We sell solar equipment to installers who fit roofs on farms, workshops and small offices, and we have no machine of our own in the 20 kW class. We want a three-phase grid-tied string inverter that hangs on an outside wall.

1. Output: 20 kW into a 230/400 V, 50 Hz five-wire supply, up to 32 A a phase, through a pluggable connector.
2. Input: four unearthed strings facing two ways (two pairs), up to 1,100 V and 16 A each, on standard 4 mm panel connectors. Cables come from below. A pair wired backwards must do no damage.
3. Heat: no more than 600 W lost at full load. Full output in 40 °C shade; reduced output is allowed up to 60 °C. Coldest start: -25 °C.
4. Life: IP65 and 15 years outdoors. Whatever wears or clogs is cleaned or changed on the wall, without opening the sealed electronics.
5. Size: at most 420 wide, 560 high and 220 mm deep, over handle, connectors and wall mount, without plugs. At most 25 kg with the mount.
6. Hanging: the mount takes anchors up to M6 and bears three times the unit's weight. Set down blind, 10 mm to either side, the unit must still find its seat.
7. Front: a status light and no visible screws. The strings can be switched off under load, by hand, at the unit.
8. Safety: IEC 62109-1 and -2, with 6 kV impulse on the grid side. It must stop on earth leakage and on a string arc.
9. Data: a USB logger and an RS485 meter, both on stock M20 panel fittings.
10. Volume 60,000 a year; works cost below 800 euros.

We assemble and test boards, wind coils and machine castings. Our suppliers offer pressings, mouldings, all kinds of casting, extrusions, forgings, turned parts, rubber, ceramics, springs, cable sets and coating.

The designer's answer:

**1. What the numbers ask**

- Full power from 32 A a pair needs 20,000 / 64 = 313 V, plus losses. Long strings reach 1,100 V. So each pair gets its own boost stage onto a common link, and a bridge follows.
- I design for 45 °C air. The loss estimate is 520 W: about 340 W in semiconductors, 100 W in inductors, 60 W in boards, wires and contacts, and the rest in the fans and their supply.
- I take four times the weight on the mount: 4 × 22 kg × 9.81 = 863 N, rounded to 865 N.

**2. Conversion within 25 kg**

- A 50 Hz isolating transformer for 20 kVA weighs over 100 kg, so there is none. The strings float, and a residual current sensor round the phases opens the relays.
- The bridge is a three-level T-type at 20 kHz. With 800 V on the link and 0.27 mH at 32 A, its ripple is 400 / (4 × 0.27 mH × 20 kHz) = 18.5 A peak to peak. A two-level bridge gives 37 A. Doubling its three inductors adds about 3 kg, and a longer box and more potting then take the unit past 25 kg.
- Silicon carbide goes only into the two boost stages; the bridge uses twelve IGBTs. All are stock TO-247 parts, for the cost aim.
- A rectifier across each boost switch carries the current of reversed strings at about 1 V.
- The link is four 140 µF, 600 V film capacitors, two in series and two in parallel: 1,200 V. Electrolytics would be the first thing to wear out in a room at about 73 °C.

**3. Heat: a sealed room and an air duct**

- Still air was the first idea. At 5 W/m²K and a 38 K rise, 340 W needs 1.8 m² of fins. My sink has 29 × 2 × 69.5 × 178 mm = 0.72 m² and weighs 4.2 kg. In the same proportions, 1.8 m² weighs over 10 kg, and the unit passes 25 kg. So two 80 mm IP68 fans blow up through the fins.
- The sink is extruded 6063, with fins at 10.4 pitch. A die-cast sink would need thicker fins in an alloy that conducts about half as well.
- Inductors in the sealed room would raise its loss from 60 to 160 W and its rise from about 28 to 75 K, which means 120 °C. So all five are potted in a finned, die-cast box of their own in the air stream.
- Sink and box close two windows in the housing's floor from behind. Their 3 mm silicone gaskets lie in grooves 2.3 deep: 23 % squeeze.

**4. Eighteen devices, flat and insulated**

- Each TO-247 lies on a 28 × 35 × 1 alumina pad, which stands out 6 mm on either side of the case. Paste 0.1 thick lies on both faces.
- Junction to sink is estimated at 0.75 K/W. A boost switch at 38 W on an 83 °C sink reaches 83 + 28.5 = 112 °C.
- Nine spring clips press two devices each. A moulded frame places pads and devices.
- The devices are clamped first. The power board then comes down over their pointed legs and is soldered, so no joint carries a height error.

**5. Boards on two levels**

- The boards add up to 0.128 m². One level would need a casting near the size limit, heavier and dearer, with the measuring circuits beside the switching ones. I stack them instead.
- The power board stands 10 above the floor, so its 1.5 mm lead ends keep 8.5 of air to the floor.
- An earthed aluminium deck, 25 above the board and lined with film, screens the noise. It carries the DC, control and AC boards from left to right, as the power flows.
- Two relays in series open each phase. Current transformers on the DC board listen for arcs.

**6. A front without screws**

- At 60,000 a year, a die-cast A380 tub pays for its tool. One shot gives bosses, switch pocket, screw wells and gasket groove. A folded box needs sealed seams and added brackets for the same.
- Six M5 screws reach the cover from behind through wells 73 deep. Cover and tub meet metal to metal at the screws, so the screws' torque doesn't change the foam's squeeze of 2.5 in 7 mm (36 %).
- The price is that the unit must come off the wall before the cover opens.
- A bought four-pole snap switch, 1,100 V and 40 A, sits behind a pocket in the left wall. Its handle turns 90°.

**7. Hanging it blind**

- The inductor box is the heaviest module, so the steel hanger screws into four posts on it, through the shroud.
- At 865 N each post takes 216 N at 28 mm: 6.1 N m. On a root 8.9 mm across, cored to 4.5, that is about 94 MPa in bending. A380 yields near 160.
- The hanger slides down into two hooks on the wall bracket. The gap between the hooks is 68 wide and the tip of the wedge nose is 44, so it finds its way from 12 mm to either side.
- The lock screws' nuts sit under ramped fingers, 28 mm beside the hanger's way down, so nothing catches.
- The shroud narrows at mid-height. This leaves a ledge about 26 deep behind the tub for the hands.

**8. Cleaning on the wall**

- The fans stand on a flat tray under a hatch in the shroud. Four screws and one sealed round plug free it, the fins lie open, and the sealed room stays shut.
- The vent screws from below into a threaded boss in the housing, about 8 deep. With a nut inside, like the sockets', a clogged vent could be changed only with the unit off the wall and the cover open.

**9. How the pieces are made**

- Die-cast A380: housing, cover, inductor box. They need draft and even walls, and machining only at seats, holes and threads.
- Drawn aluminium, 1.2 mm: shroud, with 29 outlet slots 6 wide.
- Stamped: deck, fan tray and stays in 1.5 mm aluminium; hanger and bracket in 2 mm steel; clips in spring steel; brass terminals.
- Moulded glass-filled PBT: device frame, capacitor holder, saddles, choke bases. All pull straight, without slides.
- Pressed and heat-treated: powder inductor cores, ferrite choke cores.
- Bought: semiconductors, capacitors, relays, sensors, fans, DC switch, connectors, membrane vent, fasteners.

**10. Order of assembly**

1. Wind the inductors, set them in their box on saddles, and pot them.
2. Screw sink and box to the housing.
3. Fit sockets, vent, DC switch and handle.
4. Screw down the device frame with its pads; lay in the devices and clip them.
5. Lower the power board, screw it tight, and solder the legs from above.
6. Fit pillars, deck, inner fan and upper boards; connect the wires.
7. Fit stays, shroud and hanger, then the fan tray from below.
8. Plug in the cover's earth and light leads, close it, and test for leaks.
9. On site, anchor the bracket, hang the unit and lock it.

**11. Check against the brief**

1. Output: 20 kW by design, which is 29 A a phase at 230 V, with 31.9 A as the limit; to be tested.
2. Input: met for connectors and current, with eight sockets underneath and 32 A a pair. Voltage isn't shown yet: at 1,100 V the 1,200 V transistors have 100 V left for the peak at each switching, which must be worked out and measured before release. Reversed strings: to be tested.
3. Heat: 520 W estimated against 600; loss, full output at 40 °C, reduced output up to 60 °C and the start at -25 °C to be tested.
4. IP65 and 15 years: to be tested. Service on the wall: met for the two outer fans, the fins and the vent; missed for what wears inside the sealed room (the small fan, relays and varistors). The relays and varistors would need a second sealed chamber with its own lid, which the model below doesn't have and which adds mass and cost, and the small fan must stay in the room whose air it stirs; a question to the buyer: may all three be changed in the workshop instead?
5. Size: met, at 376 × 506 × 197 mm over handle, sockets and bracket. Mass: 22 kg with the bracket, to be confirmed by weighing.
6. Hanging: met for anchors (three M6) and side error (12 mm). Strength: designed for four times the weight; to be tested.
7. Front and switch: met. The handle stands about 6 mm proud of the body and can be knocked; whether its pocket must be deeper is still to be settled.
8. Safety: missed while a transistor that fails short can burst its partner (see below). The rest, with impulse, leakage and arc stop: to be tested.
9. Data: met, with two M20 holes.
10. Cost: not costed, so the 800 euros are open until parts, tools and labour are added up. IGBTs in the bridge, stock device cases, castings that replace brackets, and slide-free mouldings serve it.

Other trade-offs:

- There is no desaturation sensing. A transistor that fails short can take its partner with it before the relays open. With the longest strings, the link then puts ½ × 140 µF × (1,100 V)² = 85 J into the two, which can burst their cases, so the gate drivers must sense desaturation and switch the partner off first; this costs board space and some money. Their places on the power board and the time they may take are still to be worked out, and whether the IGBTs bear the short until then is still to be checked. The model below doesn't have these drivers yet, and they hold up its release.
- Clamped and soldered devices are slow to replace.
- Earthed arrays can't be connected.

design.py (build123d, millimetres) builds the pieces and their assembly, and ends with product, the parts list, where each made piece names the folder of its shop programs. Its other words: bodies: what moves as one, the first standing still; joins: how the copies of a body hold; joints: a tree, each at 0 in the pose drawn; holds_by: the pair that keeps a setting, or hand, or load; order: each copy with the way it comes from, and how far; show: about six seconds of the product at work; stands: false if it is held, hung or bolted down; mounted: what a wall, door or bench holds; in_place: wound, tied or threaded where it sits; yearly: how many are made in a year; spec: the ratings, loads, sizes and flows of such a product; drives: what moves each axis; tools: tool points with their payload; harnesses: wires and cables with their ends, holds and runs, cut to length. Part 1 of 4:

FILE: design.py
"""Three-phase grid-tied string inverter, 20 kW, wall mounted."""
import functools
import math

from build123d import *


# Sizes are those of the unit lying on its back: x to the right, y toward its top, z out of the cover,
# with the origin in the middle of the cover's underside. WALL stands it upright.
HUNG_AT = 266
WALL = Pos(0, 0, HUNG_AT) * Rot(90, 0, 0)
DRAFT = 1
SLOPE = math.tan(math.radians(DRAFT))
BOSS, BOSS_DRAFT, BLIND_BOSS, ROOT_BLEND, SMALL_BLEND = 8, 2, 12, 1, 0.6
M4_CLEAR, M5_CLEAR, M4_WIDE = 4.5, 5.5, 5  # the wide one is for holes across bends
PITCH = {3: 0.5, 4: 0.7, 5: 0.8}
COVER_TAP, LIGHT_TAP, HOUSING_TAP, EARTH_TAP, SINK_TAP, POST_TAP = (5, 12.2), (3, 5.5), (4, 8.2), (5, 8.5), (4, 6.3), (4, 10)  # size and depth
LUG_TAP, BOND_TAP = (5, 10.5), (4, 7.5)

# Cover
WIDTH, HEIGHT, DEPTH, CORNER, WAIST_Y = 370, 480, 195, 19, 7
COVER_HIGH, COVER_EDGE, COVER_FLAT, COVER_CHAMFER, COVER_WALL, COVER_BAND = 12, 3.5, 300, 2.5, 3, 5.5
COVER_RIBS_X, COVER_RIBS_Y, COVER_RIB_HIGH = (-48, 48), (-200, WAIST_Y, 180), 4
SEAL_INSET, GROOVE_WIDE, GROOVE_FOOT, GROOVE_DEEP, SEAL_WIDE, TONGUE_WIDE, SEAL_SQUEEZE = 3.5, 4, 3.4, 7, 3.1, 2, 2.5
COVER_BOND, BOND_TAB = (110, 216), (14, 6.3, 0.8)  # the tab for the cover's earth lead: long, wide and thick
LIGHT_Y, LIGHT_WIDE, LIGHT_HIGH, LIGHT_STROKE, LIGHT_CORNER, LIGHT_BOW = 120, 25, 24, 2.8, 3.5, 1
LIGHT_GAP, LIGHT_GAP_AT, LIGHT_GAP_SLANT = 2.8, 3, 28
LENS_BASE, LENS_THICK, LENS_PLAY = 34, 2, 0.1
LIGHT_BOARD, LIGHT_BOARD_Z = (60, 40), 3
LIGHT_SCREWS = [(-24, LIGHT_Y), (24, LIGHT_Y + 5)]
MOUNT_AT, MOUNT, MOUNT_REACH, MOUNT_HIGH = (10, 40), (16, 8, 1.6), 8, 5  # the tie mount for the light's lead: its screw, plate and bridge

# Housing; rows are z, width, height and corner radius
RIM_TOP, RIM_FOOT, BACK, FLOOR_THICK, BACK_EDGE = -1.5, -11, -86, 3, 2
FLOOR = BACK + FLOOR_THICK
TUB = [(RIM_FOOT, WIDTH, HEIGHT, CORNER), (-26, 366.5, 473.5, 26), (-46, 363.5, 467.5, 32), (-66, 361.5, 464, 36), (BACK, 360, 462, 38)]
MOUTH = (RIM_TOP, 356, 466, 12)
ROOM = [(-20, 355.4, 465.4, 15), (-33, 355, 463.5, 23), (-48, 354.4, 460.5, 29), (-66, 353.8, 457.5, 32.5), (FLOOR, 353.2, 456, 34.5)]
POCKET_Y, POCKET_HIGH, POCKET_X, POCKET_DRAFT, POCKET_CORNER, POCKET_HEAD = -137, 90, -167, 2, 3, -12.5
PANEL_Y, PANEL_WIDE, PANEL_THICK = -230, 302, 3
WELLS = [(s * x, y) for x, y in ((160, 214), (171, WAIST_Y), (160, -214)) for s in (-1, 1)]
CORNER_WELLS, SIDE_WELLS = [(x, y) for x, y in WELLS if y != WAIST_Y], [(x, y) for x, y in WELLS if y == WAIST_Y]
WELL_TOP, WELL_SEAT, WELL_BORE, WELL_COLUMN, WELL_FOOT, WELL_WEB, COVER_BOSS = -8, -13, 10.5, 15.5, 19, -58, 11.5
WELL_HOLE, WELL_CORE = 6, 4.5  # cored, then drilled in a jig: the M5 screws have 0.5 of play all round for the two jigs' 0.1 each
CORD, WELL_RING, RING_SEAT, RING_SEAT_DEEP = 1.5, 7, 10.2, 1.15

# Shroud
SHROUD_WIDE, SHROUD_HIGH, SHROUD_CORNER, SHROUD_BACK, SHROUD_THICK, SHROUD_EDGE, SHROUD_GAP = 337, 423, 24, -174, 1.2, 6, 0.5
SHROUD_Y, WAIST_LONG, WAIST_DEEP, WAIST_RADIUS = -1.5, 126, 15, 16
SHROUD_FLOOR = SHROUD_BACK + SHROUD_THICK
VENT_WIDE, VENT_LONG, VENT_PITCH, VENT_COUNT, VENT_Z = 6, 66, 9.5, 29, -128

# DC switch and its handle
SWITCH_Z, SWITCH_TURN = -45, 90
PLATE_HIGH, PLATE_WIDE, PLATE_THICK, PLATE_CORNER = 80, 46, 1, 5
TICK_AT, TICK_RUN, TICK_WIDE = 19.7, 2.2, 1.2  # the marks for on and off
HUB, HUB_FOOT, HUB_TOP, GRIP_THICK, HANDLE_WALL = 35, 1.5, 7.5, 9, 2
GRIP = [(15.4, HUB_FOOT), (15.2, 7), (12, 18.5), (5, 18.5), (-8, 19.5), (-22, 23.5), (-24, 21.5), (-27, HUB_FOOT)]
GRIP_CORES = [[(6.1, HUB_FOOT), (13.4, HUB_FOOT), (13.2, 7), (10.4, 17), (6.3, 17)],
              [(-24.8, HUB_FOOT), (-6.1, HUB_FOOT), (-6.3, 17.5), (-21.8, 21.2)]]
SWITCH_BODY, SWITCH_HEAD, SWITCH_POLE, SWITCH_SEAL, HANDLE_PLAY = (46, 44), 16, 13.5, 1.2, 0.15
BUSH, BUSH_HOLE, SHAFT, SHAFT_FLATS, SHAFT_END, SWITCH_GASKET = 16, 16.5, 8, 4.5, 14, (36, 36, 4)
SHAFT_TAP, HANDLE_SEAT, HANDLE_HOLE, HANDLE_BORE = (2.5, 7), 16, 2.9, 4.8  # for the screw that holds the handle on

# Sockets underneath, as x and z
PV_FIRST, PV_PITCH, PV_COUNT, PV_MALE_Z, PV_TURN = -138, 30, 4, -33, -45
PV_BODY, PV_FLATS, PV_MALE_LONG, PV_COLLAR, PV_WINDOW = 18.8, 12, 35, 7, 4
PV_FEMALE_Z, PV_FLANGE, PV_THREAD, PV_TAIL = -62, 3, 12, 15
PV_X = [PV_FIRST + k * PV_PITCH for k in range(PV_COUNT)]
PORTS, PORT_THREAD, PORT_TAIL, PORT_FLANGE, PORT_NOSE, CAP_THREAD, CAP_DEEP = [(-4, -36), (36, -36)], 20, 13, 28, 14, 22, 9
BREATHER, AC_SOCKET, EARTH_OUT = (16, -66), (94, -50), (140, -66)
BREATHER_BOSS = (30, 8)  # the boss for the breather's thread: its diameter, and its reach inward from the panel's face
AC_FLANGE, AC_FLANGE_THICK, AC_SCREWS, AC_HOLE, AC_TAIL, AC_PINS, AC_SEAL = (60, 46, 5), 4, (48, 28), 34, 12, 20, 1.2
AC_COLLAR, AC_MOUTH, AC_CAP_DEEP, AC_CAP_TIGHT = 16, 30, 2.5, 0.4
HOLE_OVER, RUBBER_SHEET = 0.3, 1.5
EARTHS_IN, EARTH_IN_Z, EARTH_BOSS, LOCK_WASHER = [(146, -192), COVER_BOND], -71, 11, 1  # for the grid's earth wire and for the cover's

# Heat sink and power stage
SINK_WIDE, SINK_LONG, SINK_Y, SINK_BASE = 296, 178, -11, 9.5
FIN_COUNT, FIN_PITCH, FIN_HIGH, FIN_ROOT, FIN_TIP, FIN_BLEND = 29, 10.4, 69.5, 3.1, 2.7, 3
SINK_SEAL = (285, 167, 10)
FLAT_GROOVE, FLAT_GROOVE_DEEP, FLAT_SEAL, FLAT_SEAL_HIGH = 4, 2.3, 2.5, 3
SINK_SCREWS = [(s * x, y) for x, y in ((12 * FIN_PITCH, 60), (3 * FIN_PITCH, 60), (136, -48), (12 * FIN_PITCH, -88), (4 * FIN_PITCH, -88)) for s in (-1, 1)]
STAGE_Y, STAGE_PITCH, STAGE_COUNT, STAGE_WINDOW = 5, 32, 8, (262, 90)
STAGE_X = [(k - (STAGE_COUNT - 1) / 2) * STAGE_PITCH for k in range(STAGE_COUNT)]
REVERSE_AT, REVERSE_BAY = ((STAGE_WINDOW[1] - STAGE_WINDOW[0]) / 2, -66), -82.5  # the reverse diodes' clip, and the lower edge of their bay in the window
CLIP_SEATS = [*[Pos(x, STAGE_Y) for x in STAGE_X], Pos(*REVERSE_AT) * Rot(0, 0, 90)]
DEVICE, DEVICE_AT, LEG_AT, LEG_PITCH, LEG_HOLE = (16, 21, 5), 24, 38, 5.45, 1.8  # TO-247
PAD, PAD_AT, PAD_CORNER, PAD_PLAY = (28, 35, 1), 25, 1.5, 0.3  # it keeps the device's tab and legs 6 or more from the sink
PASTE = 0.1  # on both faces of each pad
DEVICE_Z = PAD[2] + 2 * PASTE
CLIP_WIDE, CLIP_THICK, CLIP_BEND, CLIP_HEEL, CLIP_KNEE, CLIP_WINDOW = 12, 0.8, 3.2, 5.9, (10.4, 10), (16, 56)
FRAME_INSET, FRAME_THICK, FRAME_PLAY, FRAME_SCREWS = 0.4, 3, 0.2, [(s * 6 * FIN_PITCH, STAGE_Y) for s in (-1, 1)]
BOOST_X, *PHASE_X = [(a + b) / 2 for a, b in zip(STAGE_X[::2], STAGE_X[1::2])]  # each stage takes two clips
PROBE_AT, PROBE, PROBE_HOLE = (PHASE_X[1], STAGE_Y), (4, 11), (4.5, 5)  # the sink's thermistor; across and long

# Inductor box
BOX_Y, BOX_AXIS, BOX_MOUTH, BOX_LONG, BOX_RADIUS, BOX_BLEND, BOX_WALL, POTTING_TOP = 144, -98, -57, 264, 45, 20, 3.5, -59
BOX_FLANGE, BOX_FLANGE_THICK, BOX_WINDOW, BOX_SEAL = (304, 127), 5, (274, 99.5), (281, 106, 8)
BOX_BEAM = 59
BOX_SCREWS = [(s * x, BOX_Y + t * y) for x, y in ((32, BOX_BEAM), (95, BOX_BEAM), (147, 45))
              for s in (-1, 1) for t in (-1, 1)]  # their bosses stand 9 or more from the power board's terminals
BOX_FIN_PITCH, BOX_FIN_COUNT, BOX_FIN_LONG, BOX_FIN_TIP = 12.5, 21, 60, -168
POSTS = [(s * 6 * BOX_FIN_PITCH, BOX_Y + t * 20) for s in (-1, 1) for t in (-1, 1)]
POST_CORE, POST_CORE_TIP = 3.4, -157
INDUCTOR_CORE, INDUCTOR_BUILD, INDUCTOR_PITCH = (74, 45, 35), (5, 6, 6), 52  # outside, bore and height
CORE_EDGE, WIRE_BOW, COIL_ENDS = 1.5, 0.5, 12  # thick wire bows over the narrow faces of a ring core
SADDLE, SADDLE_WALL, SADDLE_RIBS = (51, 20, 16), 1.5, 22
INDUCTOR_X = [(k - 2) * INDUCTOR_PITCH for k in range(5)]

# Flyback transformer on a pair of E 25/13/7 cores; its coil lies along x, the primary's pins toward -x
E_WIDE, E_LONG, E_LEG, E_WINDOW, E_GAP, COIL_Z = 25, 12.5, 7.2, 18, 0.6, 11.5
BOBBIN_BORE, BOBBIN_WALL, BOBBIN_CORNER, BOBBIN_FLANGE, BOBBIN_ROOM = 7.8, 1, 1.4, 17.4, 15.2
BOBBIN_LEAN = SLOPE * BOBBIN_FLANGE / 3
RAIL_OVER, RAIL_FOOT, RAIL_TOP, BOBBIN_FOOT = 2, 2.6, 4.6, 1.6
COIL_PIN, COIL_PIN_PITCH = 1, 5.08
COIL_PIN_ROWS = {-1: 2 * COIL_PIN_PITCH, 1: 4 * COIL_PIN_PITCH}  # the core counts as live, so the secondary's pins stand 8 away from it
COIL_FROM, COIL_LONG = -7, 13.3  # the margins leave the wires' ends a way down
COIL = {"inner primary": 0.4, "inner barrier": 0.3, "secondary": 1.6, "outer barrier": 0.3, "outer primary": 0.4, "wrap": 0.3}  # builds, outward
COIL_TAILS = {  # their thickness, their height over the board, and for each the y where it comes down and its pin
    "inner primary": (0.3, 1.1, {-1: 3, 0.5: 4}), "secondary": (1.1, 1.5, {-3: 7, 3: 9}), "outer primary": (0.3, 2, {2: 4, 3: 5}),
}

# Fans
SHEET, SHEET_BEND, CLINCH_SHANK, STANDOFF_SHANK, LINER = 1.5, 1.5, 5.4, 7.1, 0.5
FAN, FAN_THICK, FAN_HOLES, FAN_HOLE, FAN_X, FAN_Z, FAN_MOUTH = 80, 25, 71.5, 4.4, (-66, 66), -127, 74  # stock fans have through holes of 4.3 to 4.5
GUARD_WIRE, GUARD_RINGS = 1.6, range(16, 77, 12)
TRAY_Y, TRAY, HATCH = SHROUD_Y - SHROUD_HIGH / 2, (264, 81, 3), (216, 81.5, 3)  # the tray closes a hatch in the shroud's underside
TRAY_SCREWS = [(s * 122, FAN_Z + t * 25) for s in (-1, 1) for t in (-1, 1)]  # as x and z
STAY_X, STAY_Y, STAY_WIDE, STAY_FLANGE, STAY_CORNER = (-134, 134), -140, 48, 20, 3
STAY_HOLES, STAY_NUT_Y = [(-16, STAY_Y + 12), (16, STAY_Y + 12)], STAY_Y - 11
STAY_SCREWS, SHROUD_SCREWS = [(x + u, y) for x in STAY_X for u, y in STAY_HOLES], [(x, STAY_NUT_Y) for x in STAY_X]
TRAY_TIE_Z, TIE_SLOT, TIE_SLOTS_APART = -132, (6, 3), 7
FAN_SOCKET, FAN_SOCKET_THREAD, FAN_SOCKET_OUT, FAN_SOCKET_TAIL = (0, -198), 16, 10, 10
STIR, STIR_THICK, STIR_HOLES, STIR_X, STIR_Z, STIR_MOUTH, STIR_SCREW_HOLE, STIR_TAB = 50, 20, 40, -8, -18, (46, 40), 3.4, 54
STIR_WASHER = (3.2, 7, 0.5)

# Hanger and wall bracket
STEEL, STEEL_BEND, STEEL_CORNER = 2, 3, 5
WALL_FACE = COVER_HIGH - DEPTH - STEEL  # the bracket's plate lies behind the unit's own depth
HANGER_WIDE, HANGER_FOOT, HANGER_STEP, HANGER_TOP, JOGGLE, JOGGLE_ANGLE, EAR_HIGH = 176, 84, 100, 230, 6, 30, 22
NOSE_WIDE, NOSE_BEND, NOSE_LONG, NOSE_WEDGE, NOSE_ANGLE = 66, 81, 14, 11, 15  # the wedge that finds the gap between the hooks
BRACKET_WIDE, BRACKET_BODY, BRACKET_FOOT, BRACKET_ARM = 280, 200, 46, 40
HOOK_X, HOOK_WIDE, HOOK_OUT, HOOK_HIGH, HOOK_BEND, HOOK_FLARE, FLARE_ANGLE = (-56, 56), 44, 8, 12, 1, 6, 25
FINGER_WIDE, FINGER_CREST, LOCK_Y, LOCK_SLOT, LOCK_NUT, PLAIN_WASHER = 24, 20, 220, (9, 6.5), (5, 8.7, 6.4), (5.3, 10, 1)
LOCKS = [(s * (BRACKET_WIDE - FINGER_WIDE) / 2, LOCK_Y) for s in (-1, 1)]
PLATE_WINDOW, HANGER_WINDOW_Y, BRACKET_WINDOW_Y, HOOK_WINDOW, ANCHOR_SLOT = (124, 50, 10), 165, 143, (50, 76, 109), (14, 7)
ANCHORS = [(-125, 170), (125, 170), (0, 56)]  # M6 wall anchors
FEET = [(x, -175) for x in STAY_X]

# Boards; outlines are x0, y0, x1, y1
BOARD_THICK, LOGIC_THICK, BOARD_HOLE, LEAD_OUT, CASE_CORNER = 2, 1.6, 4.3, 1.5, 1
POWER_Z, PILLAR, STANDOFF = -73, 25, 12
DECK_Z = POWER_Z + BOARD_THICK + PILLAR
UPPER_Z = DECK_Z + STANDOFF
DECK, DECK_ARM, DECK_CORNER, TAB_RELIEF = (-160, -78, 158, 61), (50, -164, 158, -78), 5, (2.5, 5)
PILLARS = [(-147, 46), (147, 46), (-146, -66), (146, -66), (30, -66), (2, 56), (57, -157), (140, -140)]
LINK_CASE, LINK_X, LINK_Y, LINK_PITCH = (57.5, 45, 55), -20, -135, (73, 55)  # four film capacitors, two by two
HOLDER_LEGS = [(LINK_X, LINK_Y + t * LINK_PITCH[1] / 2) for t in (1, -1)]
LINKS = [(x + s * LINK_PITCH[0] / 2, y) for x, y in HOLDER_LEGS for s in (-1, 1)]
HOLDER_TIES = [(x, LINK_Y) for x in (24, 36)]
HOLDER_Z, HOLDER_THICK, HOLDER_RIM, HOLDER_PLAY, HOLDER_LEAD_IN, LEG_BORE, LEG_WALL = -20, 3, 2.5, 0.5, 5, 8.6, 1.5
TIE_BRIDGE, TIE_WINDOW, BEAD = (4, 8, 8), 4, 0.8
POWER_SCREWS = [*HOLDER_LEGS, (-96, 70), (-36, 70), (74, 70), (92, 70), (149, -113)]
BOARDS = {  # underside, thickness, outline, screw holes
    "Power board": (POWER_Z, BOARD_THICK, [(-156, -84, 156, 91), (-88, -185, 156, -84)], POWER_SCREWS + PILLARS),
    "DC board": (UPPER_Z, BOARD_THICK, [(-159, -78, -48, 58), (-48, -78, -37, -60)], [(-43, -68), (-153, -49), (-152, 28), (-83, 50), (-54, -39)]),
    "Control board": (UPPER_Z, LOGIC_THICK, [(-44, -46, 48, 58)], [(-38, -40), (42, -40), (-38, 52), (42, 38)]),
    "AC board": (UPPER_Z, BOARD_THICK, [(52, -162, 156, 58), (156, -138, 168, -86)], [(79, 50), (113, 50), (58, -80), (150, -80), (58, -144), (150, -144)]),
}
DC_CHOKE, AC_CHOKE, CHOKE_BUILD, CHOKE_BASE, CHOKE_GAP = (36, 23, 15), (48, 30, 15), (3.2, 5.5, 4.5), 2, 40  # one layer outside the ring, two in its bore
CHOKE_WIRE, CHOKE_STRANDS, CHOKE_LEAD_PITCH = 2.5, 2, 4  # 9.8 mm2 carry 32 A in still air
CHOKE_WALL, CHOKE_WALL_PLAY, DC_CHOKE_TURNS, CHOKE_LAY = 1.3, 0.6, 7, 15
DC_CHOKES, AC_CHOKES = [(-133, -22), (-83, -22)], [(104, -112)]
TERMINAL_SPAN, TERMINAL_WIDE, TERMINAL_HIGH, TERMINAL_THICK, TERMINAL_BEND, TERMINAL_PIN = 10.5, 12, 15, 1, 0.8, 1.5
TERMINAL_PITCH = (TERMINAL_WIDE - TERMINAL_PIN) / 2
POWER_TERMINAL_Y, POLE_PITCH = 70.5, 22  # the pitch leaves 8.6 of board between the lands of opposite poles
TERMINALS = {  # board, x, y and the way in y that the wire leaves
    "return 1": ("Power board", -148, POWER_TERMINAL_Y, 1), "return 2": ("Power board", -134.5, POWER_TERMINAL_Y, 1),
    "boost 1": ("Power board", -114, POWER_TERMINAL_Y, 1), "boost 2": ("Power board", -76.5, POWER_TERMINAL_Y, 1),
    "bridge 1": ("Power board", -14.3, POWER_TERMINAL_Y, 1), "bridge 2": ("Power board", 55.5, POWER_TERMINAL_Y, 1), "bridge 3": ("Power board", 115, POWER_TERMINAL_Y, 1),
    "midpoint": ("Power board", 140, POWER_TERMINAL_Y, 1),
    **{f"{net} in": ("DC board", -149 + k * POLE_PITCH, -68, -1) for k, net in enumerate(("PV1+", "PV1-", "PV2+", "PV2-"))},
    "PV1- out": ("DC board", -148, 49, 1), "PV2- out": ("DC board", -131, 49, 1),
    "PV1+ out": ("DC board", -101, 49, 1), "PV2+ out": ("DC board", -65, 49, 1),
    "filter 1": ("AC board", 62, 49, 1), "filter 2": ("AC board", 96, 49, 1), "filter 3": ("AC board", 130, 49, 1), "star": ("AC board", 147, 49, 1),
    "L1": ("AC board", 74.5, -152, -1), "L2": ("AC board", 92, -152, -1), "L3": ("AC board", 110, -152, -1), "N": ("AC board", 128, -152, -1),
}
GATES = {k: [f"PWM_{k}{switch}" for switch in ("HI", "LO", "IN", "OUT")] for k in (1, 2, 3)}
CABLES = {  # the nets of each signal cable, from pin 1 on
    "Ribbon": ["+12V", "+12V", "GND", "GND", *GATES[1], "PWM_B1", "PWM_B2", "ISO_TEST", "OFF", "I_1", "I_B1", "I_B2", "FAN", "TACH1", "TACH2",
               "HEAT", "V_POS", "V_MID", "V_NEG", "I_2", "I_3", "BIAS_SET", "REF", *GATES[2], *GATES[3]],
    "DC sense": ["V_PV1", "GND", "V_PV2", "ARC1", "GND", "ARC2"],
    "AC sense": ["+12V", "GND", "RELAY_A", "RELAY_B", "V_F1", "V_F2", "V_F3", "GND", "V_L1", "V_L2", "V_L3", "V_N", "RCD", "RCD_TEST"],
    "Fan cable": ["+12V_FAN", "GND", "TACH1", "+12V_FAN", "GND", "TACH2"],
    "Night lead": ["L", "N"],
    "Inner fan lead": ["+12V_STIR", "GND", "TACH3"],
    "Light lead": ["+5V", "BLUE", "RED"],
    "Logger lead": ["+5V_COM", "A1", "B1", "GND_COM"],
    "Meter lead": ["+5V_COM", "A2", "B2", "GND_COM", "STOP", "ALARM"],
}
RIBBON_X = 20.5
SMALL_PLUGS = ("Inner fan lead", "Meter lead")  # JST PH; the meter's, 14.5 over its corners, passes the port's hole and nut
HEADERS = {  # each board's J1, J2 and so on: cable, x, y, turn; the ribbon's is a box header, the night lead's JST VH, the others JST XH or PH
    "Power board": [("Ribbon", RIBBON_X, 72, 0), ("Fan cable", 64, -177, 0), ("Night lead", 140, -175, 0)],
    "DC board": [("DC sense", -53, -22, 90)],
    "AC board": [("AC sense", 56.5, -33, 270), ("Night lead", 150, -112, 90)],
    "Control board": [("Ribbon", RIBBON_X, 51, 0), ("DC sense", -39, 12, 90), ("AC sense", 43, 10, 270), ("Inner fan lead", -24, -41, 0),
                      ("Light lead", -25, 24, 90), ("Logger lead", 13, -41.5, 0), ("Meter lead", 27.5, -41.5, 0)],
    "Light board": [("Light lead", -22, -14, 0)],
}
SENSOR_Y, SENSOR_OFF, LANES = 57, 12.5, (70, 104, 138)
PARTS = {  # the large parts on the boards: board, x, y, turn
    "Link capacitor": [("Power board", x, y, 180 * (y < LINK_Y)) for x, y in LINKS],
    "Snubber capacitor": [("Power board", x, -50, 0) for x in STAGE_X],
    "Current sensor": [("Power board", BOOST_X - SENSOR_OFF, SENSOR_Y, 0), *[("Power board", x + SENSOR_OFF, SENSOR_Y, 180) for x in (BOOST_X, *PHASE_X)]],
    "Flyback bobbin": [("Power board", 100, -104.5, 0)],
    "Flyback fuse": [("Power board", 64, -61.5, 0)],
    "Test relay": [("Power board", 66, -126, 0)],
    "Bias converter": [("Power board", 71, -155, 270)],
    "Night supply": [("Power board", 114, -157, 90)],
    "Input capacitor": [("DC board", -118, 29, 0), ("DC board", -73, 29, 180)],
    "DC varistor": [*[("DC board", -134 + 23 * k, -52, 0) for k in range(4)], ("DC board", -60, -68, 0)],
    "Arc sensor": [("DC board", -117.5, 10, 0), ("DC board", -98.5, 10, 180)],
    "Gas arrester": [("AC board", 139, -86, 0)],
    "Night fuse": [("AC board", 161, -112, 90)],
    "Filter capacitor": [("AC board", x, 29, 0) for x in LANES],
    "Grid relay": [("AC board", x, y, 90) for y in (1, -33) for x in LANES],
    "Residual current sensor": [("AC board", 98, -69, 180)],
    "AC varistor": [("AC board", x, y, 90) for x in (68, 140) for y in (-102, -125)],
    "Terminal": [(board, x, y, 0) for board, x, y, _ in TERMINALS.values()],
}
LEADS = {  # hole in the board, and the leads' places under the part
    "Link capacitor": (1.4, [(x, y) for x in (-26.25, 26.25) for y in (-10.15, 10.15)]),
    "Snubber capacitor": (1.2, [(-11.25, 0), (11.25, 0)]),
    "Input capacitor": (1.4, [(-18.75, 0), (18.75, 0)]),
    "Filter capacitor": (1.2, [(-13.75, 0), (13.75, 0)]),
    "DC varistor": (1.2, [(-5, -2), (5, 2)]),
    "AC varistor": (1.2, [(-5, 1.5), (5, -1.5)]),
    "Gas arrester": (1.2, [(-5, 0), (5, 0)]),
    "Flyback fuse": (2.4, [(-18, 0), (18, 0)]),
    "Night fuse": (1.2, [(-18, 0), (18, 0)]),
    "Grid relay": (2, [(-11, 6), (11, 6), (-13.8, -6), (13.8, -6)]),
    "Current sensor": (1.5, [(x, y) for y in (4, -4) for x in (-8.5, -5.5, -2.5)] + [(9, y) for y in (-4.5, -1.5, 1.5, 4.5)]),
    "Arc sensor": (2, [(x, y) for y in (4, -4) for x in (-6.5, -3)] + [(6.5, -3), (6.5, 3)]),
    "Residual current sensor": (2.8, [(x, y) for y in (8, -8) for x in (-16, -6, 4)] + [(17, y) for y in (-7.5, -2.5, 2.5, 7.5)]),
    "Flyback bobbin": (1.15, [(s * row, k * COIL_PIN_PITCH) for s, row in COIL_PIN_ROWS.items() for k in range(-2, 3)]),
    "Test relay": (0.9, [(-5.08, -3.81), (5.08, -3.81), (-13.97, 3.81), (13.97, 3.81)]),
    "Bias converter": (0.9, [(-8.89, -2.54), (-8.89, 0), (-8.89, 2.54), (8.89, -3.81), (8.89, 3.81)]),
    "Night supply": (1.3, [(-19.25, 1.5), (-19.25, -9.25), (19.25, -9.25), (19.25, -1.25)]),
    "Terminal": (2.1, [(s * TERMINAL_SPAN / 2, k * TERMINAL_PITCH) for s in (-1, 1) for k in (0, -1, 1)]),
    "Sink thermistor": (0.9, [(-1.27, 0), (1.27, 0)]),
}

# The two drafted walls that carry fittings; z of each plane points out of the housing
POCKET = Plane((POCKET_X - SLOPE * (SWITCH_Z - BACK), POCKET_Y, SWITCH_Z), (0, 1, 0), (-1, 0, -SLOPE))
UP, DOWN = (Align.CENTER, Align.CENTER, Align.MIN), (Align.CENTER, Align.CENTER, Align.MAX)
FLIP = Rot(180, 0, 0)


def panel(x, z):
    return Plane((x, PANEL_Y - SLOPE * (z - BACK), z), (1, 0, 0), (0, -1, -SLOPE))


def square(pitch):
    return [(s * pitch / 2, t * pitch / 2) for s in (-1, 1) for t in (-1, 1)]


def level(z):
    return Plane.XY.offset(z)


def edges_at(body, z):
    """The edges that lie in a level."""
    return body.edges().filter_by(lambda edge: all(abs((edge @ t).Z - z) < 0.01 for t in (0, 0.5, 1)))


def ridges(body, x0, y0, x1, y1, side=1):
    """The sharp outside edges of a body that lie within a rectangle; with side -1, its sharp inside edges."""
    sides = {}
    for face in body.faces():
        for edge in face.edges().filter_by(lambda edge: edge.length and all(x0 < (edge @ t).X < x1 and y0 < (edge @ t).Y < y1 for t in (0, 1))):
            sides.setdefault(edge, []).append(face.normal_at(edge @ 0.5))
    return ShapeList(edge for edge, (a, *b) in sides.items() if b and a.dot(b[0]) < 0.85 and side * a.cross(b[0]).dot(edge % 0.5) > 0)


def lofted(rows, at=(0, 0)):
    """A body through rounded rectangles: z, width, height, corner radius."""
    with BuildPart() as body:
        for z, wide, high, corner in rows:
            with BuildSketch(level(z)), Locations(at):
                RectangleRounded(wide, high, corner)
        loft(ruled=len(rows) == 2)
    return body.part


def band(line, z0, wide0, z1, wide1, blend=0):
    """A closed band along a rounded rectangle: a groove, tongue or gasket; its edges at z1 may be blended."""
    wide, high, corner = line
    rows = lambda s: [(z, wide + s * w, high + s * w, corner + s * w / 2) for z, w in ((z0, wide0), (z1, wide1))]
    with BuildPart() as ring:
        add(lofted(rows(1)))
        add(lofted(rows(-1)), mode=Mode.SUBTRACT)
        if blend:
            fillet(edges_at(ring, z1), blend)
    return ring.part


def bosses(places, root, tip, across, draft=BOSS_DRAFT, blend=0):
    """Drafted round bosses or core pins, with their diameter and their blend at the tip."""
    with BuildPart() as pins:
        with BuildSketch(level(tip)), Locations(*places):
            Circle(across / 2)
        extrude(amount=root - tip, taper=-draft)
        if blend:
            fillet(edges_at(pins, tip), blend)
    return pins.part


def rooted(body, root, blend):
    """A body with a blend round its foot, where it stands on a plane."""
    with BuildPart() as stand:
        add(body)
        with Locations(root):
            Box(2 * WIDTH, 2 * HEIGHT, 1, align=DOWN)
        fillet(stand.edges().filter_by(lambda edge: edge.length < HEIGHT and abs(edge.center().Z - root.origin.Z) < 0.01), blend)
        split(bisect_by=root)
    return stand.part


def rib(a, b, root, tip, thick, draft=BOSS_DRAFT):
    """A drafted rib from a to b, with its thickness at the tip."""
    grow = 2 * abs(root - tip) * math.tan(math.radians(draft))
    with BuildPart() as web:
        for z, wide in ((tip, thick), (root, thick + grow)):
            with BuildSketch(level(z)):
                SlotCenterPoint(((a[0] + b[0]) / 2, (a[1] + b[1]) / 2), b, wide)
        loft(ruled=True)
    return web.part


def tap_drill(size, deep):
    """The drill for a blind thread, and how deep its full diameter goes."""
    return round(size - PITCH[size], 1), deep + 1.6 * PITCH[size]


def tapped(size, deep):
    """A blind tapped hole down from z = 0: the thread, the run-out and the drill's point."""
    drill, drilled = tap_drill(size, deep)
    core = drill / 2
    with BuildPart() as hole:
        with BuildSketch(Plane.XZ):
            Polygon((0, 0), (0, -drilled - 0.6 * core), (core, -drilled), (core, -deep), (size / 2, -deep), (size / 2, 0), align=None)
        revolve()
    return hole.part


def bent(points, thick, radius):
    """The section of a bent sheet along its middle line."""
    with BuildSketch() as section:
        with BuildLine():
            FilletPolyline(*points, radius=radius + thick / 2)
        trace(line_width=thick)
    return section.sketch


def outline(boxes, corner):
    """Rectangles x0, y0, x1, y1 run together, with rounded corners."""
    with BuildSketch() as shape:
        for x0, y0, x1, y1 in boxes:
            with Locations((x0, y0)):
                Rectangle(x1 - x0, y1 - y0, align=Align.MIN)
        fillet(shape.vertices(), corner)
    return shape.sketch


# ---------------------------------------------------------------- enclosure
SEAL_LINE = (WIDTH - 2 * SEAL_INSET, HEIGHT - 2 * SEAL_INSET, CORNER - SEAL_INSET)


def crown(under):
    """The cover's section across its width, lowered by a wall: flat, and curving down to the long edges."""
    half, flat, top = WIDTH / 2, COVER_FLAT / 2, COVER_HIGH - under
    drop = COVER_HIGH - COVER_EDGE
    radius = ((half - flat) ** 2 + drop ** 2) / (2 * drop) - under
    foot = flat + math.sqrt(radius ** 2 - (radius - top) ** 2)
    with BuildPart() as body:
        with BuildSketch(Plane.XZ):
            with BuildLine():
                Line((-flat, top), (flat, top))
                RadiusArc((flat, top), (foot, 0), radius)
                Line((foot, 0), (-foot, 0))
                RadiusArc((-foot, 0), (-flat, top), radius)
            make_face()
        extrude(amount=HEIGHT, both=True)
    return body.part


def crown_edges(body):
    high = body.bounding_box().max.Z - 0.01
    top = [face for face in body.faces() if face.normal_at().Z > 0.5 and face.bounding_box().max.Z > high]
    return [edge for face in top for edge in face.edges() if sum(edge in other.edges() for other in top) == 1]


def light_shape(less=0.0):
    """The status light: a bowed square ring, parted by two slanting gaps."""
    with BuildSketch() as ring:
        for inset, corner, mode in ((less, LIGHT_CORNER - less, Mode.ADD), (LIGHT_STROKE - less, 1.5 + less, Mode.SUBTRACT)):
            x, y = LIGHT_WIDE / 2 - inset, LIGHT_HIGH / 2 - inset
            with BuildSketch(mode=mode) as loop:
                with BuildLine():
                    for s in (1, -1):
                        ThreePointArc((s * x, s * (y - LIGHT_BOW)), (0, s * y), (-s * x, s * (y - LIGHT_BOW)))
                        Line((-s * x, s * (y - LIGHT_BOW)), (-s * x, -s * (y - LIGHT_BOW)))
                make_face()
                fillet(loop.vertices(), corner)
        with Locations(*[(s * (LIGHT_WIDE - LIGHT_STROKE) / 2, s * LIGHT_GAP_AT) for s in (-1, 1)]):
            Rectangle(3 * LIGHT_STROKE, LIGHT_GAP + 2 * less, rotation=LIGHT_GAP_SLANT, mode=Mode.SUBTRACT)
    return ring.sketch


def cover_room():
    """The hollow under the cover, less its ribs and bosses"""
    inside = COVER_HIGH - COVER_WALL
    with BuildPart() as room:
        add(lofted([(z, WIDTH - 2 * b, HEIGHT - 2 * b, CORNER - b) for z, b in ((0, COVER_BAND), (COVER_HIGH, COVER_BAND + 0.7))]))
        add(crown(COVER_WALL), mode=Mode.INTERSECT)
        for x in COVER_RIBS_X:
            add(rib((x, -HEIGHT / 2), (x, HEIGHT / 2), COVER_HIGH, inside - COVER_RIB_HIGH, 2, 5), mode=Mode.SUBTRACT)
        for y in COVER_RIBS_Y:
            add(rib((-WIDTH / 2, y), (WIDTH / 2, y), COVER_HIGH, inside - COVER_RIB_HIGH, 2, 5), mode=Mode.SUBTRACT)
        add(bosses(WELLS, COVER_HIGH, WELL_TOP, COVER_BOSS, 1.5), mode=Mode.SUBTRACT)
        add([bosses([*LIGHT_SCREWS, MOUNT_AT], COVER_HIGH, LIGHT_BOARD_Z, 7, 4), bosses([COVER_BOND], COVER_HIGH, 0, BOSS)], mode=Mode.SUBTRACT)
        fillet(crown_edges(room.part), ROOT_BLEND)
    return room.part


def cover_outside():
    with BuildPart() as cover:
        add(lofted([(z, WIDTH - 2 * b, HEIGHT - 2 * b, CORNER - b) for z, b in ((0, 0), (COVER_HIGH + 1, 0.35))]))
        add(crown(0), mode=Mode.INTERSECT)
        chamfer(crown_edges(cover.part), COVER_CHAMFER)
    return cover.part


def cover_underside():
    """The screws' bosses, and the tongue that presses the gasket"""
    tongue = band(SEAL_LINE, 0, TONGUE_WIDE + 0.4, RIM_TOP - SEAL_SQUEEZE, TONGUE_WIDE, SMALL_BLEND / 2)
    return [bosses(WELLS, 0, WELL_TOP, COVER_BOSS, 1.5), rooted(tongue, -Plane.XY, SMALL_BLEND)]


def cover_pins():
    """Cored leads for the tapped holes"""
    return [*bosses(WELLS, WELL_TOP, WELL_TOP + 13, 2.75, 2).solids(), bosses([COVER_BOND], 0, 8, 2.3)]


def light_bars(less=0.0):
    """The light's two halves through the cover's wall, blended at the inside."""
    with BuildPart() as bars:
        extrude(light_shape(less), amount=COVER_WALL, dir=(0, 0, 1))
    return rooted(bars.part, Plane.XY, ROOT_BLEND)


def light_slots():
    return Pos(0, LIGHT_Y, COVER_HIGH - COVER_WALL) * light_bars()


BOND_SEAT = Pos(*COVER_BOND) * FLIP


def make_cover():
    with BuildPart() as cover:
        add(cover_outside())
        add([cover_room(), light_slots()], mode=Mode.SUBTRACT)
        add(cover_underside())
        with Locations(*[Pos(x, y, WELL_TOP) * FLIP for x, y in WELLS]):
            add(tapped(*COVER_TAP), mode=Mode.SUBTRACT)
        with Locations(*[Pos(x, y, LIGHT_BOARD_Z) * FLIP for x, y in [*LIGHT_SCREWS, MOUNT_AT]]):
            add(tapped(*LIGHT_TAP), mode=Mode.SUBTRACT)
        with Locations(BOND_SEAT):
            add(tapped(*BOND_TAP), mode=Mode.SUBTRACT)
    return cover.part


def make_cover_gasket():
    """Closed-cell silicone foam, squeezed 36 %: it pushes with 0.25 N a mm, so the cover bows 0.1 between its corner screws."""
    with BuildPart() as gasket:
        add(band(SEAL_LINE, 0, SEAL_WIDE, GROOVE_DEEP, SEAL_WIDE))
    return gasket.part


def make_status_lens():
    with BuildPart() as lens:
        with BuildSketch():
            RectangleRounded(LENS_BASE, LENS_BASE, 5)
        extrude(amount=-LENS_THICK, taper=2)
        add(light_bars(LENS_PLAY))
    return lens.part


def recess(plane, wide, grow, corner, draft):
    """A pocket in a side wall, open to the back, with its floor on the plane; grown by a wall, it is what stands inside."""
    foot, head = BACK - 1, POCKET_HEAD + grow
    half = lambda z: wide / 2 + grow - (z - BACK) * math.tan(math.radians(draft))
    outward = Vector(plane.z_dir.X, plane.z_dir.Y).normalized()
    with BuildPart() as body:
        with BuildSketch(Plane((plane.origin.X, plane.origin.Y), Vector(0, 0, 1).cross(outward), outward)) as mouth:
            Polygon((-half(foot), foot), (half(foot), foot), (half(head), head), (-half(head), head), align=None)
            fillet(mouth.vertices().group_by(Axis.Y)[-1], corner + grow)
        extrude(amount=30, both=True)
        split(bisect_by=plane.offset(-grow))
        fillet(body.faces().filter_by(plane)[0].edges().sort_by(Axis.Z)[1:], ROOT_BLEND + grow)
    return body.part


ABOUT_POCKET = (-WIDTH, POCKET_Y - 0.6 * POCKET_HIGH, 0, POCKET_Y + 0.6 * POCKET_HIGH)
ABOUT_WAIST = (-WIDTH, WAIST_Y - WELL_COLUMN, WIDTH, WAIST_Y + WELL_COLUMN)
ABOUT_BEAMS, ABOUT_PADS = (-BOX_FLANGE[0] / 2, 0, BOX_FLANGE[0] / 2, HEIGHT), (0, -HEIGHT, EARTH_OUT[0] + BOSS, PANEL_Y + 2 * BOSS)


@functools.cache
def housing_outside():
    with BuildPart() as body:
        add(lofted(TUB))
        fillet(body.edges().group_by(Axis.Z)[0], BACK_EDGE)
        add(lofted([TUB[0], (RIM_TOP, WIDTH - 0.4, HEIGHT - 0.4, CORNER - 0.2)]))
        add(recess(POCKET, POCKET_HIGH, 0, POCKET_CORNER, POCKET_DRAFT), mode=Mode.SUBTRACT)
        add(recess(panel(0, SWITCH_Z), PANEL_WIDE, 0, POCKET_CORNER, POCKET_DRAFT), mode=Mode.SUBTRACT)
        fillet(ridges(body, *ABOUT_POCKET).filter_by_position(Axis.Z, BACK - 1, RIM_FOOT - 0.2), ROOT_BLEND)
    return body.part


@functools.cache
def housing_room():
    """The sealed room, as the die's core forms it"""
    with BuildPart() as room:
        add(lofted(ROOM))
        add(lofted([ROOM[0], MOUTH]))
        # the columns round the side screws' wells blend into the walls, and end under the mouth
        add(bosses(SIDE_WELLS, BACK, 0, WELL_COLUMN + 2 * SLOPE * WELL_TOP, DRAFT), mode=Mode.SUBTRACT)
        fillet(ridges(room, *ABOUT_WAIST).filter_by_position(Axis.Z, FLOOR + 1, RIM_TOP - 1), 2 * SMALL_BLEND)
        add(split(lofted([ROOM[0], MOUTH]), level(WELL_TOP), mode=Mode.PRIVATE))
        add(recess(POCKET, POCKET_HIGH, PANEL_THICK, POCKET_CORNER, POCKET_DRAFT), mode=Mode.SUBTRACT)
        add(recess(panel(0, SWITCH_Z), PANEL_WIDE, PANEL_THICK, POCKET_CORNER, POCKET_DRAFT), mode=Mode.SUBTRACT)
        # the corner screws' columns stand free; a web ties their feet to the wall
        add(bosses(CORNER_WELLS, BACK, WELL_TOP, WELL_COLUMN, DRAFT), mode=Mode.SUBTRACT)
        add(bosses(CORNER_WELLS, BACK, WELL_WEB, WELL_FOOT, DRAFT), mode=Mode.SUBTRACT)
        add([rib((x, y), (x + math.copysign(12, x), y + math.copysign(13, y)), BACK, WELL_WEB, 7, DRAFT) for x, y in CORNER_WELLS], mode=Mode.SUBTRACT)
        # bosses for the power board, the earth wires, and for what is screwed on from behind
        add([bosses(POWER_SCREWS + PILLARS, BACK, POWER_Z, BOSS), bosses(EARTHS_IN, BACK, EARTH_IN_Z, EARTH_BOSS, 1.5),
             bosses(BOX_SCREWS + STAY_SCREWS, BACK, BACK + BLIND_BOSS, BOSS)], mode=Mode.SUBTRACT)
        # ribs that carry the inductor box and the hanger's load to the side walls
        beams = [rib((-WIDTH / 2, y), (WIDTH / 2, y), BACK, BACK + BLIND_BOSS - 1.5, 2.5, 3) for y in (BOX_Y - BOX_BEAM, BOX_Y + BOX_BEAM)]
        # ribs that keep the switch from turning
        keys = [rib((POCKET_X - 5, y), (POCKET_X + 7, y), BACK, SWITCH_Z + 15, 2, DRAFT)
                for y in (POCKET_Y + s * (SWITCH_BODY[0] / 2 + 2.2) for s in (-1, 1))]
        # pads behind the blind screws in the socket panel
        tops = [(AC_SOCKET[0] + s * AC_SCREWS[0] / 2, AC_SOCKET[1] + AC_SCREWS[1] / 2 + 5) for s in (-1, 1)] + [(EARTH_OUT[0], EARTH_OUT[1] + 6)]
        pads = [rib((x, PANEL_Y - 5), (x, PANEL_Y + 9.5), BACK, top, BOSS, DRAFT / 2) for x, top in tops]
        add(beams + keys + pads, mode=Mode.SUBTRACT)
        fillet(room.edges().group_by(Axis.Z)[0], ROOT_BLEND)
        for place in (ABOUT_POCKET, ABOUT_BEAMS, ABOUT_PADS):  # the spot-faced bosses keep their edges
            fillet(ridges(room, *place) - edges_at(room, POWER_Z) - edges_at(room, EARTH_IN_Z), SMALL_BLEND)
        # the boss for the breather's thread bulges from the panel at a blunt angle, and so needs no blend there
        across, reach = BREATHER_BOSS
        add(bosses([(BREATHER[0], PANEL_Y + reach - across / 2)], BACK, BREATHER[1] + PV_THREAD / 2 + 3, across, DRAFT), mode=Mode.SUBTRACT)
    return room.part


def stage_field():
    """The part of the sink that carries devices: the row of the stages, and under its left end the bay of the reverse diodes"""
    x, y = (size / 2 for size in STAGE_WINDOW)
    return outline([(-x, STAGE_Y - y, x, STAGE_Y + y), (-x, REVERSE_BAY, REVERSE_AT[0] + y, STAGE_Y)], 5)


def housing_windows(depth):
    """The windows for sink and inductor box, from the housing's back to a depth; they widen inward"""
    with BuildPart() as windows:
        with BuildSketch(level(BACK)):
            add(stage_field())
            with Locations((0, BOX_Y)):
                RectangleRounded(*BOX_WINDOW, 5)
        extrude(amount=depth, taper=-math.copysign(5, depth))
    return windows.part.solids()


def housing_openings():
    """The gasket's groove, the cover screws' cored holes with the seats of their O-rings, and the windows"""
    return [band(SEAL_LINE, RIM_TOP, GROOVE_WIDE, RIM_TOP - GROOVE_DEEP, GROOVE_FOOT, SMALL_BLEND),
            bosses(WELLS, WELL_TOP, WELL_TOP - RING_SEAT_DEEP, RING_SEAT, 8, SMALL_BLEND), bosses(WELLS, WELL_TOP - RING_SEAT_DEEP, WELL_SEAT, WELL_CORE, 4),
            *housing_windows(FLOOR_THICK)]


def housing_wells():
    return bosses(WELLS, BACK, WELL_SEAT, WELL_BORE, DRAFT, SMALL_BLEND)


@functools.cache
def housing_casting():
    with BuildPart() as housing:
        add(housing_outside())
        add(housing_room(), mode=Mode.SUBTRACT)
        add([*housing_openings(), housing_wells()], mode=Mode.SUBTRACT)
    return housing.part


AC_SCREW_SEATS = [panel(*AC_SOCKET).location * Pos(s * AC_SCREWS[0] / 2, t * AC_SCREWS[1] / 2) for s in (-1, 1) for t in (-1, 1)]
PV_SEATS = [panel(x, z).location * Rot(0, 0, PV_TURN) for z in (PV_MALE_Z, PV_FEMALE_Z) for x in PV_X]
PORT_SEATS = [panel(*at).location for at in PORTS]
BREATHER_SEAT, AC_SEAT, FAN_SOCKET_SEAT = panel(*BREATHER).location, panel(*AC_SOCKET).location, Pos(*FAN_SOCKET, FLOOR)
GLANDS = [(PV_SEATS, PV_THREAD + HOLE_OVER), ([POCKET.location], BUSH + HOLE_OVER), ([FAN_SOCKET_SEAT], FAN_SOCKET_THREAD + HOLE_OVER),
          (PORT_SEATS, PORT_THREAD + HOLE_OVER), ([AC_SEAT], AC_HOLE)]  # gland holes M12, M16 and M20, and the AC socket's

def make_housing():
    with BuildPart() as housing:
        add(housing_casting())
        with Locations(*[Pos(*at, POWER_Z) for at in POWER_SCREWS + PILLARS], *[Pos(*at, BACK) * FLIP for at in BOX_SCREWS + STAY_SCREWS], *AC_SCREW_SEATS):
            add(tapped(*HOUSING_TAP), mode=Mode.SUBTRACT)
        with Locations(*[(*at, EARTH_IN_Z) for at in EARTHS_IN]):
            add(tapped(*LUG_TAP), mode=Mode.SUBTRACT)
        with Locations(panel(*EARTH_OUT)):
            add(tapped(*EARTH_TAP), mode=Mode.SUBTRACT)
        with Locations(*[(*at, FLOOR) for at in SINK_SCREWS]):
            Hole(M4_CLEAR / 2, FLOOR_THICK)
        with Locations(*[(*at, WELL_TOP) for at in WELLS]):
            Hole(WELL_HOLE / 2, WELL_TOP - WELL_SEAT)
        for seats, size in GLANDS:
            with Locations(*seats):
                Hole(size / 2, PANEL_THICK + 0.5)
        with Locations(BREATHER_SEAT):
            Hole(PV_THREAD / 2, BREATHER_BOSS[1] + 2)  # tapped M12 x 1.5 right through: the breather is changed from outside
    return housing.part


def shroud_form(inset, top=BACK - SHROUD_GAP):
    """The shroud's outside, or with its sheet as inset, the punch that draws it."""
    x, y, waist = SHROUD_WIDE / 2, SHROUD_HIGH / 2, WAIST_LONG / 2
    side = [(x, SHROUD_Y - y), (x, WAIST_Y - waist), (x - WAIST_DEEP, WAIST_Y - waist + WAIST_DEEP),
            (x - WAIST_DEEP, WAIST_Y + waist - WAIST_DEEP), (x, WAIST_Y + waist), (x, SHROUD_Y + y)]
    with BuildPart() as form:
        with BuildSketch(level(SHROUD_BACK + inset)) as plan:
            Polygon(*side, *[(-u, v) for u, v in side[::-1]], align=None)
            fillet(plan.vertices().filter_by(lambda v: abs(v.Y) < WAIST_LONG), WAIST_RADIUS)
            fillet(plan.vertices().filter_by(lambda v: abs(v.Y) > WAIST_LONG), SHROUD_CORNER)
            if inset:
                offset(amount=-inset)
        extrude(amount=top - SHROUD_BACK - inset)
        fillet(form.edges().group_by(Axis.Z)[0], SHROUD_EDGE - inset)
    return form.part


def make_shroud():
    with BuildPart() as shroud:
        add(shroud_form(0))
        add(shroud_form(SHROUD_THICK), mode=Mode.SUBTRACT)
        with BuildSketch(Plane.XZ), Locations((0, VENT_Z)), GridLocations(VENT_PITCH, 0, VENT_COUNT, 1):
            SlotOverall(VENT_LONG, VENT_WIDE, rotation=90)
        extrude(amount=-SHROUD_HIGH, mode=Mode.SUBTRACT)
        with BuildSketch(Plane.XZ):  # the fans' hatch, and the holes for the tray's nuts
            with Locations((0, BACK)):
                RectangleRounded(HATCH[0], 2 * HATCH[1], HATCH[2])
            with Locations(*TRAY_SCREWS):
                Circle(CLINCH_SHANK / 2)
        extrude(amount=SHROUD_HIGH, mode=Mode.SUBTRACT)
        for places, size in ((POSTS, M4_WIDE), (SHROUD_SCREWS, M5_CLEAR)):
            with Locations(*[(*at, SHROUD_FLOOR) for at in places]):
                Hole(size / 2, SHROUD_THICK)
    return shroud.part


STAY_PATH = [(STAY_Y + STAY_FLANGE, BACK - SHEET / 2), (STAY_Y + SHEET / 2, BACK - SHEET / 2),
             (STAY_Y + SHEET / 2, SHROUD_FLOOR + SHEET / 2), (STAY_Y - STAY_FLANGE, SHROUD_FLOOR + SHEET / 2)]


def make_shroud_stay():
    """Holds the shroud's lower end to the housing, and takes the push of a wall foot"""
    with BuildPart() as stay:
        extrude(Plane.YZ * bent(STAY_PATH, SHEET, SHEET_BEND), amount=STAY_WIDE / 2, both=True)
        ends = stay.edges().filter_by(Axis.Z).group_by(Axis.Y)
        fillet(ends[0] + ends[-1], STAY_CORNER)
        with Locations(*[(*at, BACK) for at in STAY_HOLES]):
            Hole(M4_WIDE / 2, SHEET)
        with Locations((0, STAY_NUT_Y, SHROUD_FLOOR + SHEET)):
            Hole(CLINCH_SHANK / 2, SHEET)
    return stay.part


def make_switch_plate():
    with BuildPart() as plate:
        with BuildSketch():
            RectangleRounded(PLATE_HIGH, PLATE_WIDE, PLATE_CORNER)
            Circle(BUSH_HOLE / 2, mode=Mode.SUBTRACT)
            with PolarLocations(TICK_AT, 2, angular_range=SWITCH_TURN, endpoint=True):
                SlotCenterToCenter(TICK_RUN, TICK_WIDE, mode=Mode.SUBTRACT)
        extrude(amount=PLATE_THICK)
    return plate.part


def handle_outside():
    with BuildPart() as grip:
        with BuildSketch(Plane.XZ) as side:
            with BuildLine():
                Polyline(*GRIP[5:], *GRIP[:4])
                ThreePointArc(*GRIP[3:6])
            make_face()
            fillet([v for v in side.vertices() if v.Y > HUB_TOP + 1 and abs(v.X) > 10], 1.5)
        extrude(amount=GRIP_THICK, both=True)
        with BuildSketch(Plane.YZ), Locations((0, HUB_FOOT)):
            Trapezoid(GRIP_THICK, 30, 90 - BOSS_DRAFT, align=(Align.CENTER, Align.MIN))
        extrude(amount=HUB, both=True, mode=Mode.INTERSECT)
        fillet([e for e in grip.edges() if abs(e.center().Y) > 1 and e.center().Z > HUB_FOOT + 0.1], 0.8)
    with BuildPart() as handle:
        with BuildSketch(level(HUB_FOOT)):
            Circle(HUB / 2)
        extrude(amount=HUB_TOP - HUB_FOOT, taper=3)
        fillet(handle.edges().group_by(Axis.Z)[-1], 1)
        add(grip.part)
        fillet(ridges(handle, -HUB, -HUB, HUB, HUB, -1), SMALL_BLEND)
    return handle.part


def handle_room():
    """Room for the panel nut, the seat on the shaft's flats, and cores that keep the grip's wall even"""
    with BuildPart() as room:
        with BuildSketch(Plane.XZ):
            for core in GRIP_CORES:
                Polygon(*core, align=None)
        extrude(amount=GRIP_THICK, both=True)
        with BuildSketch(Plane.YZ), Locations((0, HUB_FOOT)):
            Trapezoid(GRIP_THICK - 2 * HANDLE_WALL, 30, 90 - BOSS_DRAFT, align=(Align.CENTER, Align.MIN))
        extrude(amount=HUB, both=True, mode=Mode.INTERSECT)
        fillet(room.edges() - edges_at(room, HUB_FOOT), SMALL_BLEND)
        add(bosses([(0, 0)], HUB_FOOT, HUB_TOP - HANDLE_WALL, HUB - 2 * HANDLE_WALL - 0.4, 3, SMALL_BLEND))
        with BuildSketch(level(HUB_FOOT)):
            Circle((SHAFT + HANDLE_PLAY) / 2)
            Rectangle(2 * SHAFT, SHAFT_FLATS + HANDLE_PLAY, mode=Mode.INTERSECT)
        extrude(amount=SHAFT_END - HUB_FOOT)
    return room.part


def handle_bore():
    """The way down the grip for the screw in the shaft's end."""
    with BuildPart() as bore:
        add([bosses([(0, 0)], HUB, HANDLE_SEAT, HANDLE_BORE, DRAFT), bosses([(0, 0)], HANDLE_SEAT, SHAFT_END, HANDLE_HOLE, DRAFT)])
    return bore.part


def make_switch_handle():
    """At 2 N m the shaft's flats bear on it with 32 MPa."""
    with BuildPart() as handle:
        add(handle_outside())
        add([handle_room(), handle_bore()], mode=Mode.SUBTRACT)
    return handle.part


def panel_stem(thread, tail, flange, high):
    """What all panel fittings share: a flange with an O-ring's groove, and a thread through the wall."""
    with BuildPart() as stem:
        Cylinder(flange / 2, high, align=UP)
        Cylinder(thread / 2 + 2, RING_SEAT_DEEP, align=UP, mode=Mode.SUBTRACT)
        with Locations((0, 0, high)):
            Cylinder(thread / 2, tail + high, align=DOWN)
    return stem.part


def make_pv_male():
    """PV male, panel kind: sleeve 12, mouth 9.7 x 5, bore 8.1 x 23, pin 4."""
    collar = PV_MALE_LONG - PV_COLLAR
    with BuildPart() as socket:
        add(panel_stem(PV_THREAD, PV_TAIL, PV_BODY, PV_FLANGE))
        for z0, z1, across in ((PV_FLANGE, collar - 9, PV_BODY), (collar - 9, collar - PV_WINDOW, PV_BODY - 2), (collar, PV_MALE_LONG, PV_BODY)):
            with BuildSketch(level(z0)):
                Circle(across / 2)
                Rectangle(PV_BODY, PV_FLATS, mode=Mode.INTERSECT)
            extrude(amount=z1 - z0)
        with Locations((0, 0, collar)):
            Box(PV_FLATS - 0.5, PV_FLATS, PV_WINDOW, align=DOWN)
            with GridLocations(PV_FLATS + 2, 0, 2, 1):  # ways for the plug's latches
                Box(2, 4.4, PV_COLLAR, align=UP, mode=Mode.SUBTRACT)
        with Locations((0, 0, PV_MALE_LONG)):
            CounterBoreHole(8.1 / 2, 9.7 / 2, 5, 23)
        with Locations((0, 0, PV_MALE_LONG - 23)):
            Cylinder(2, 9, align=UP)
    return socket.part
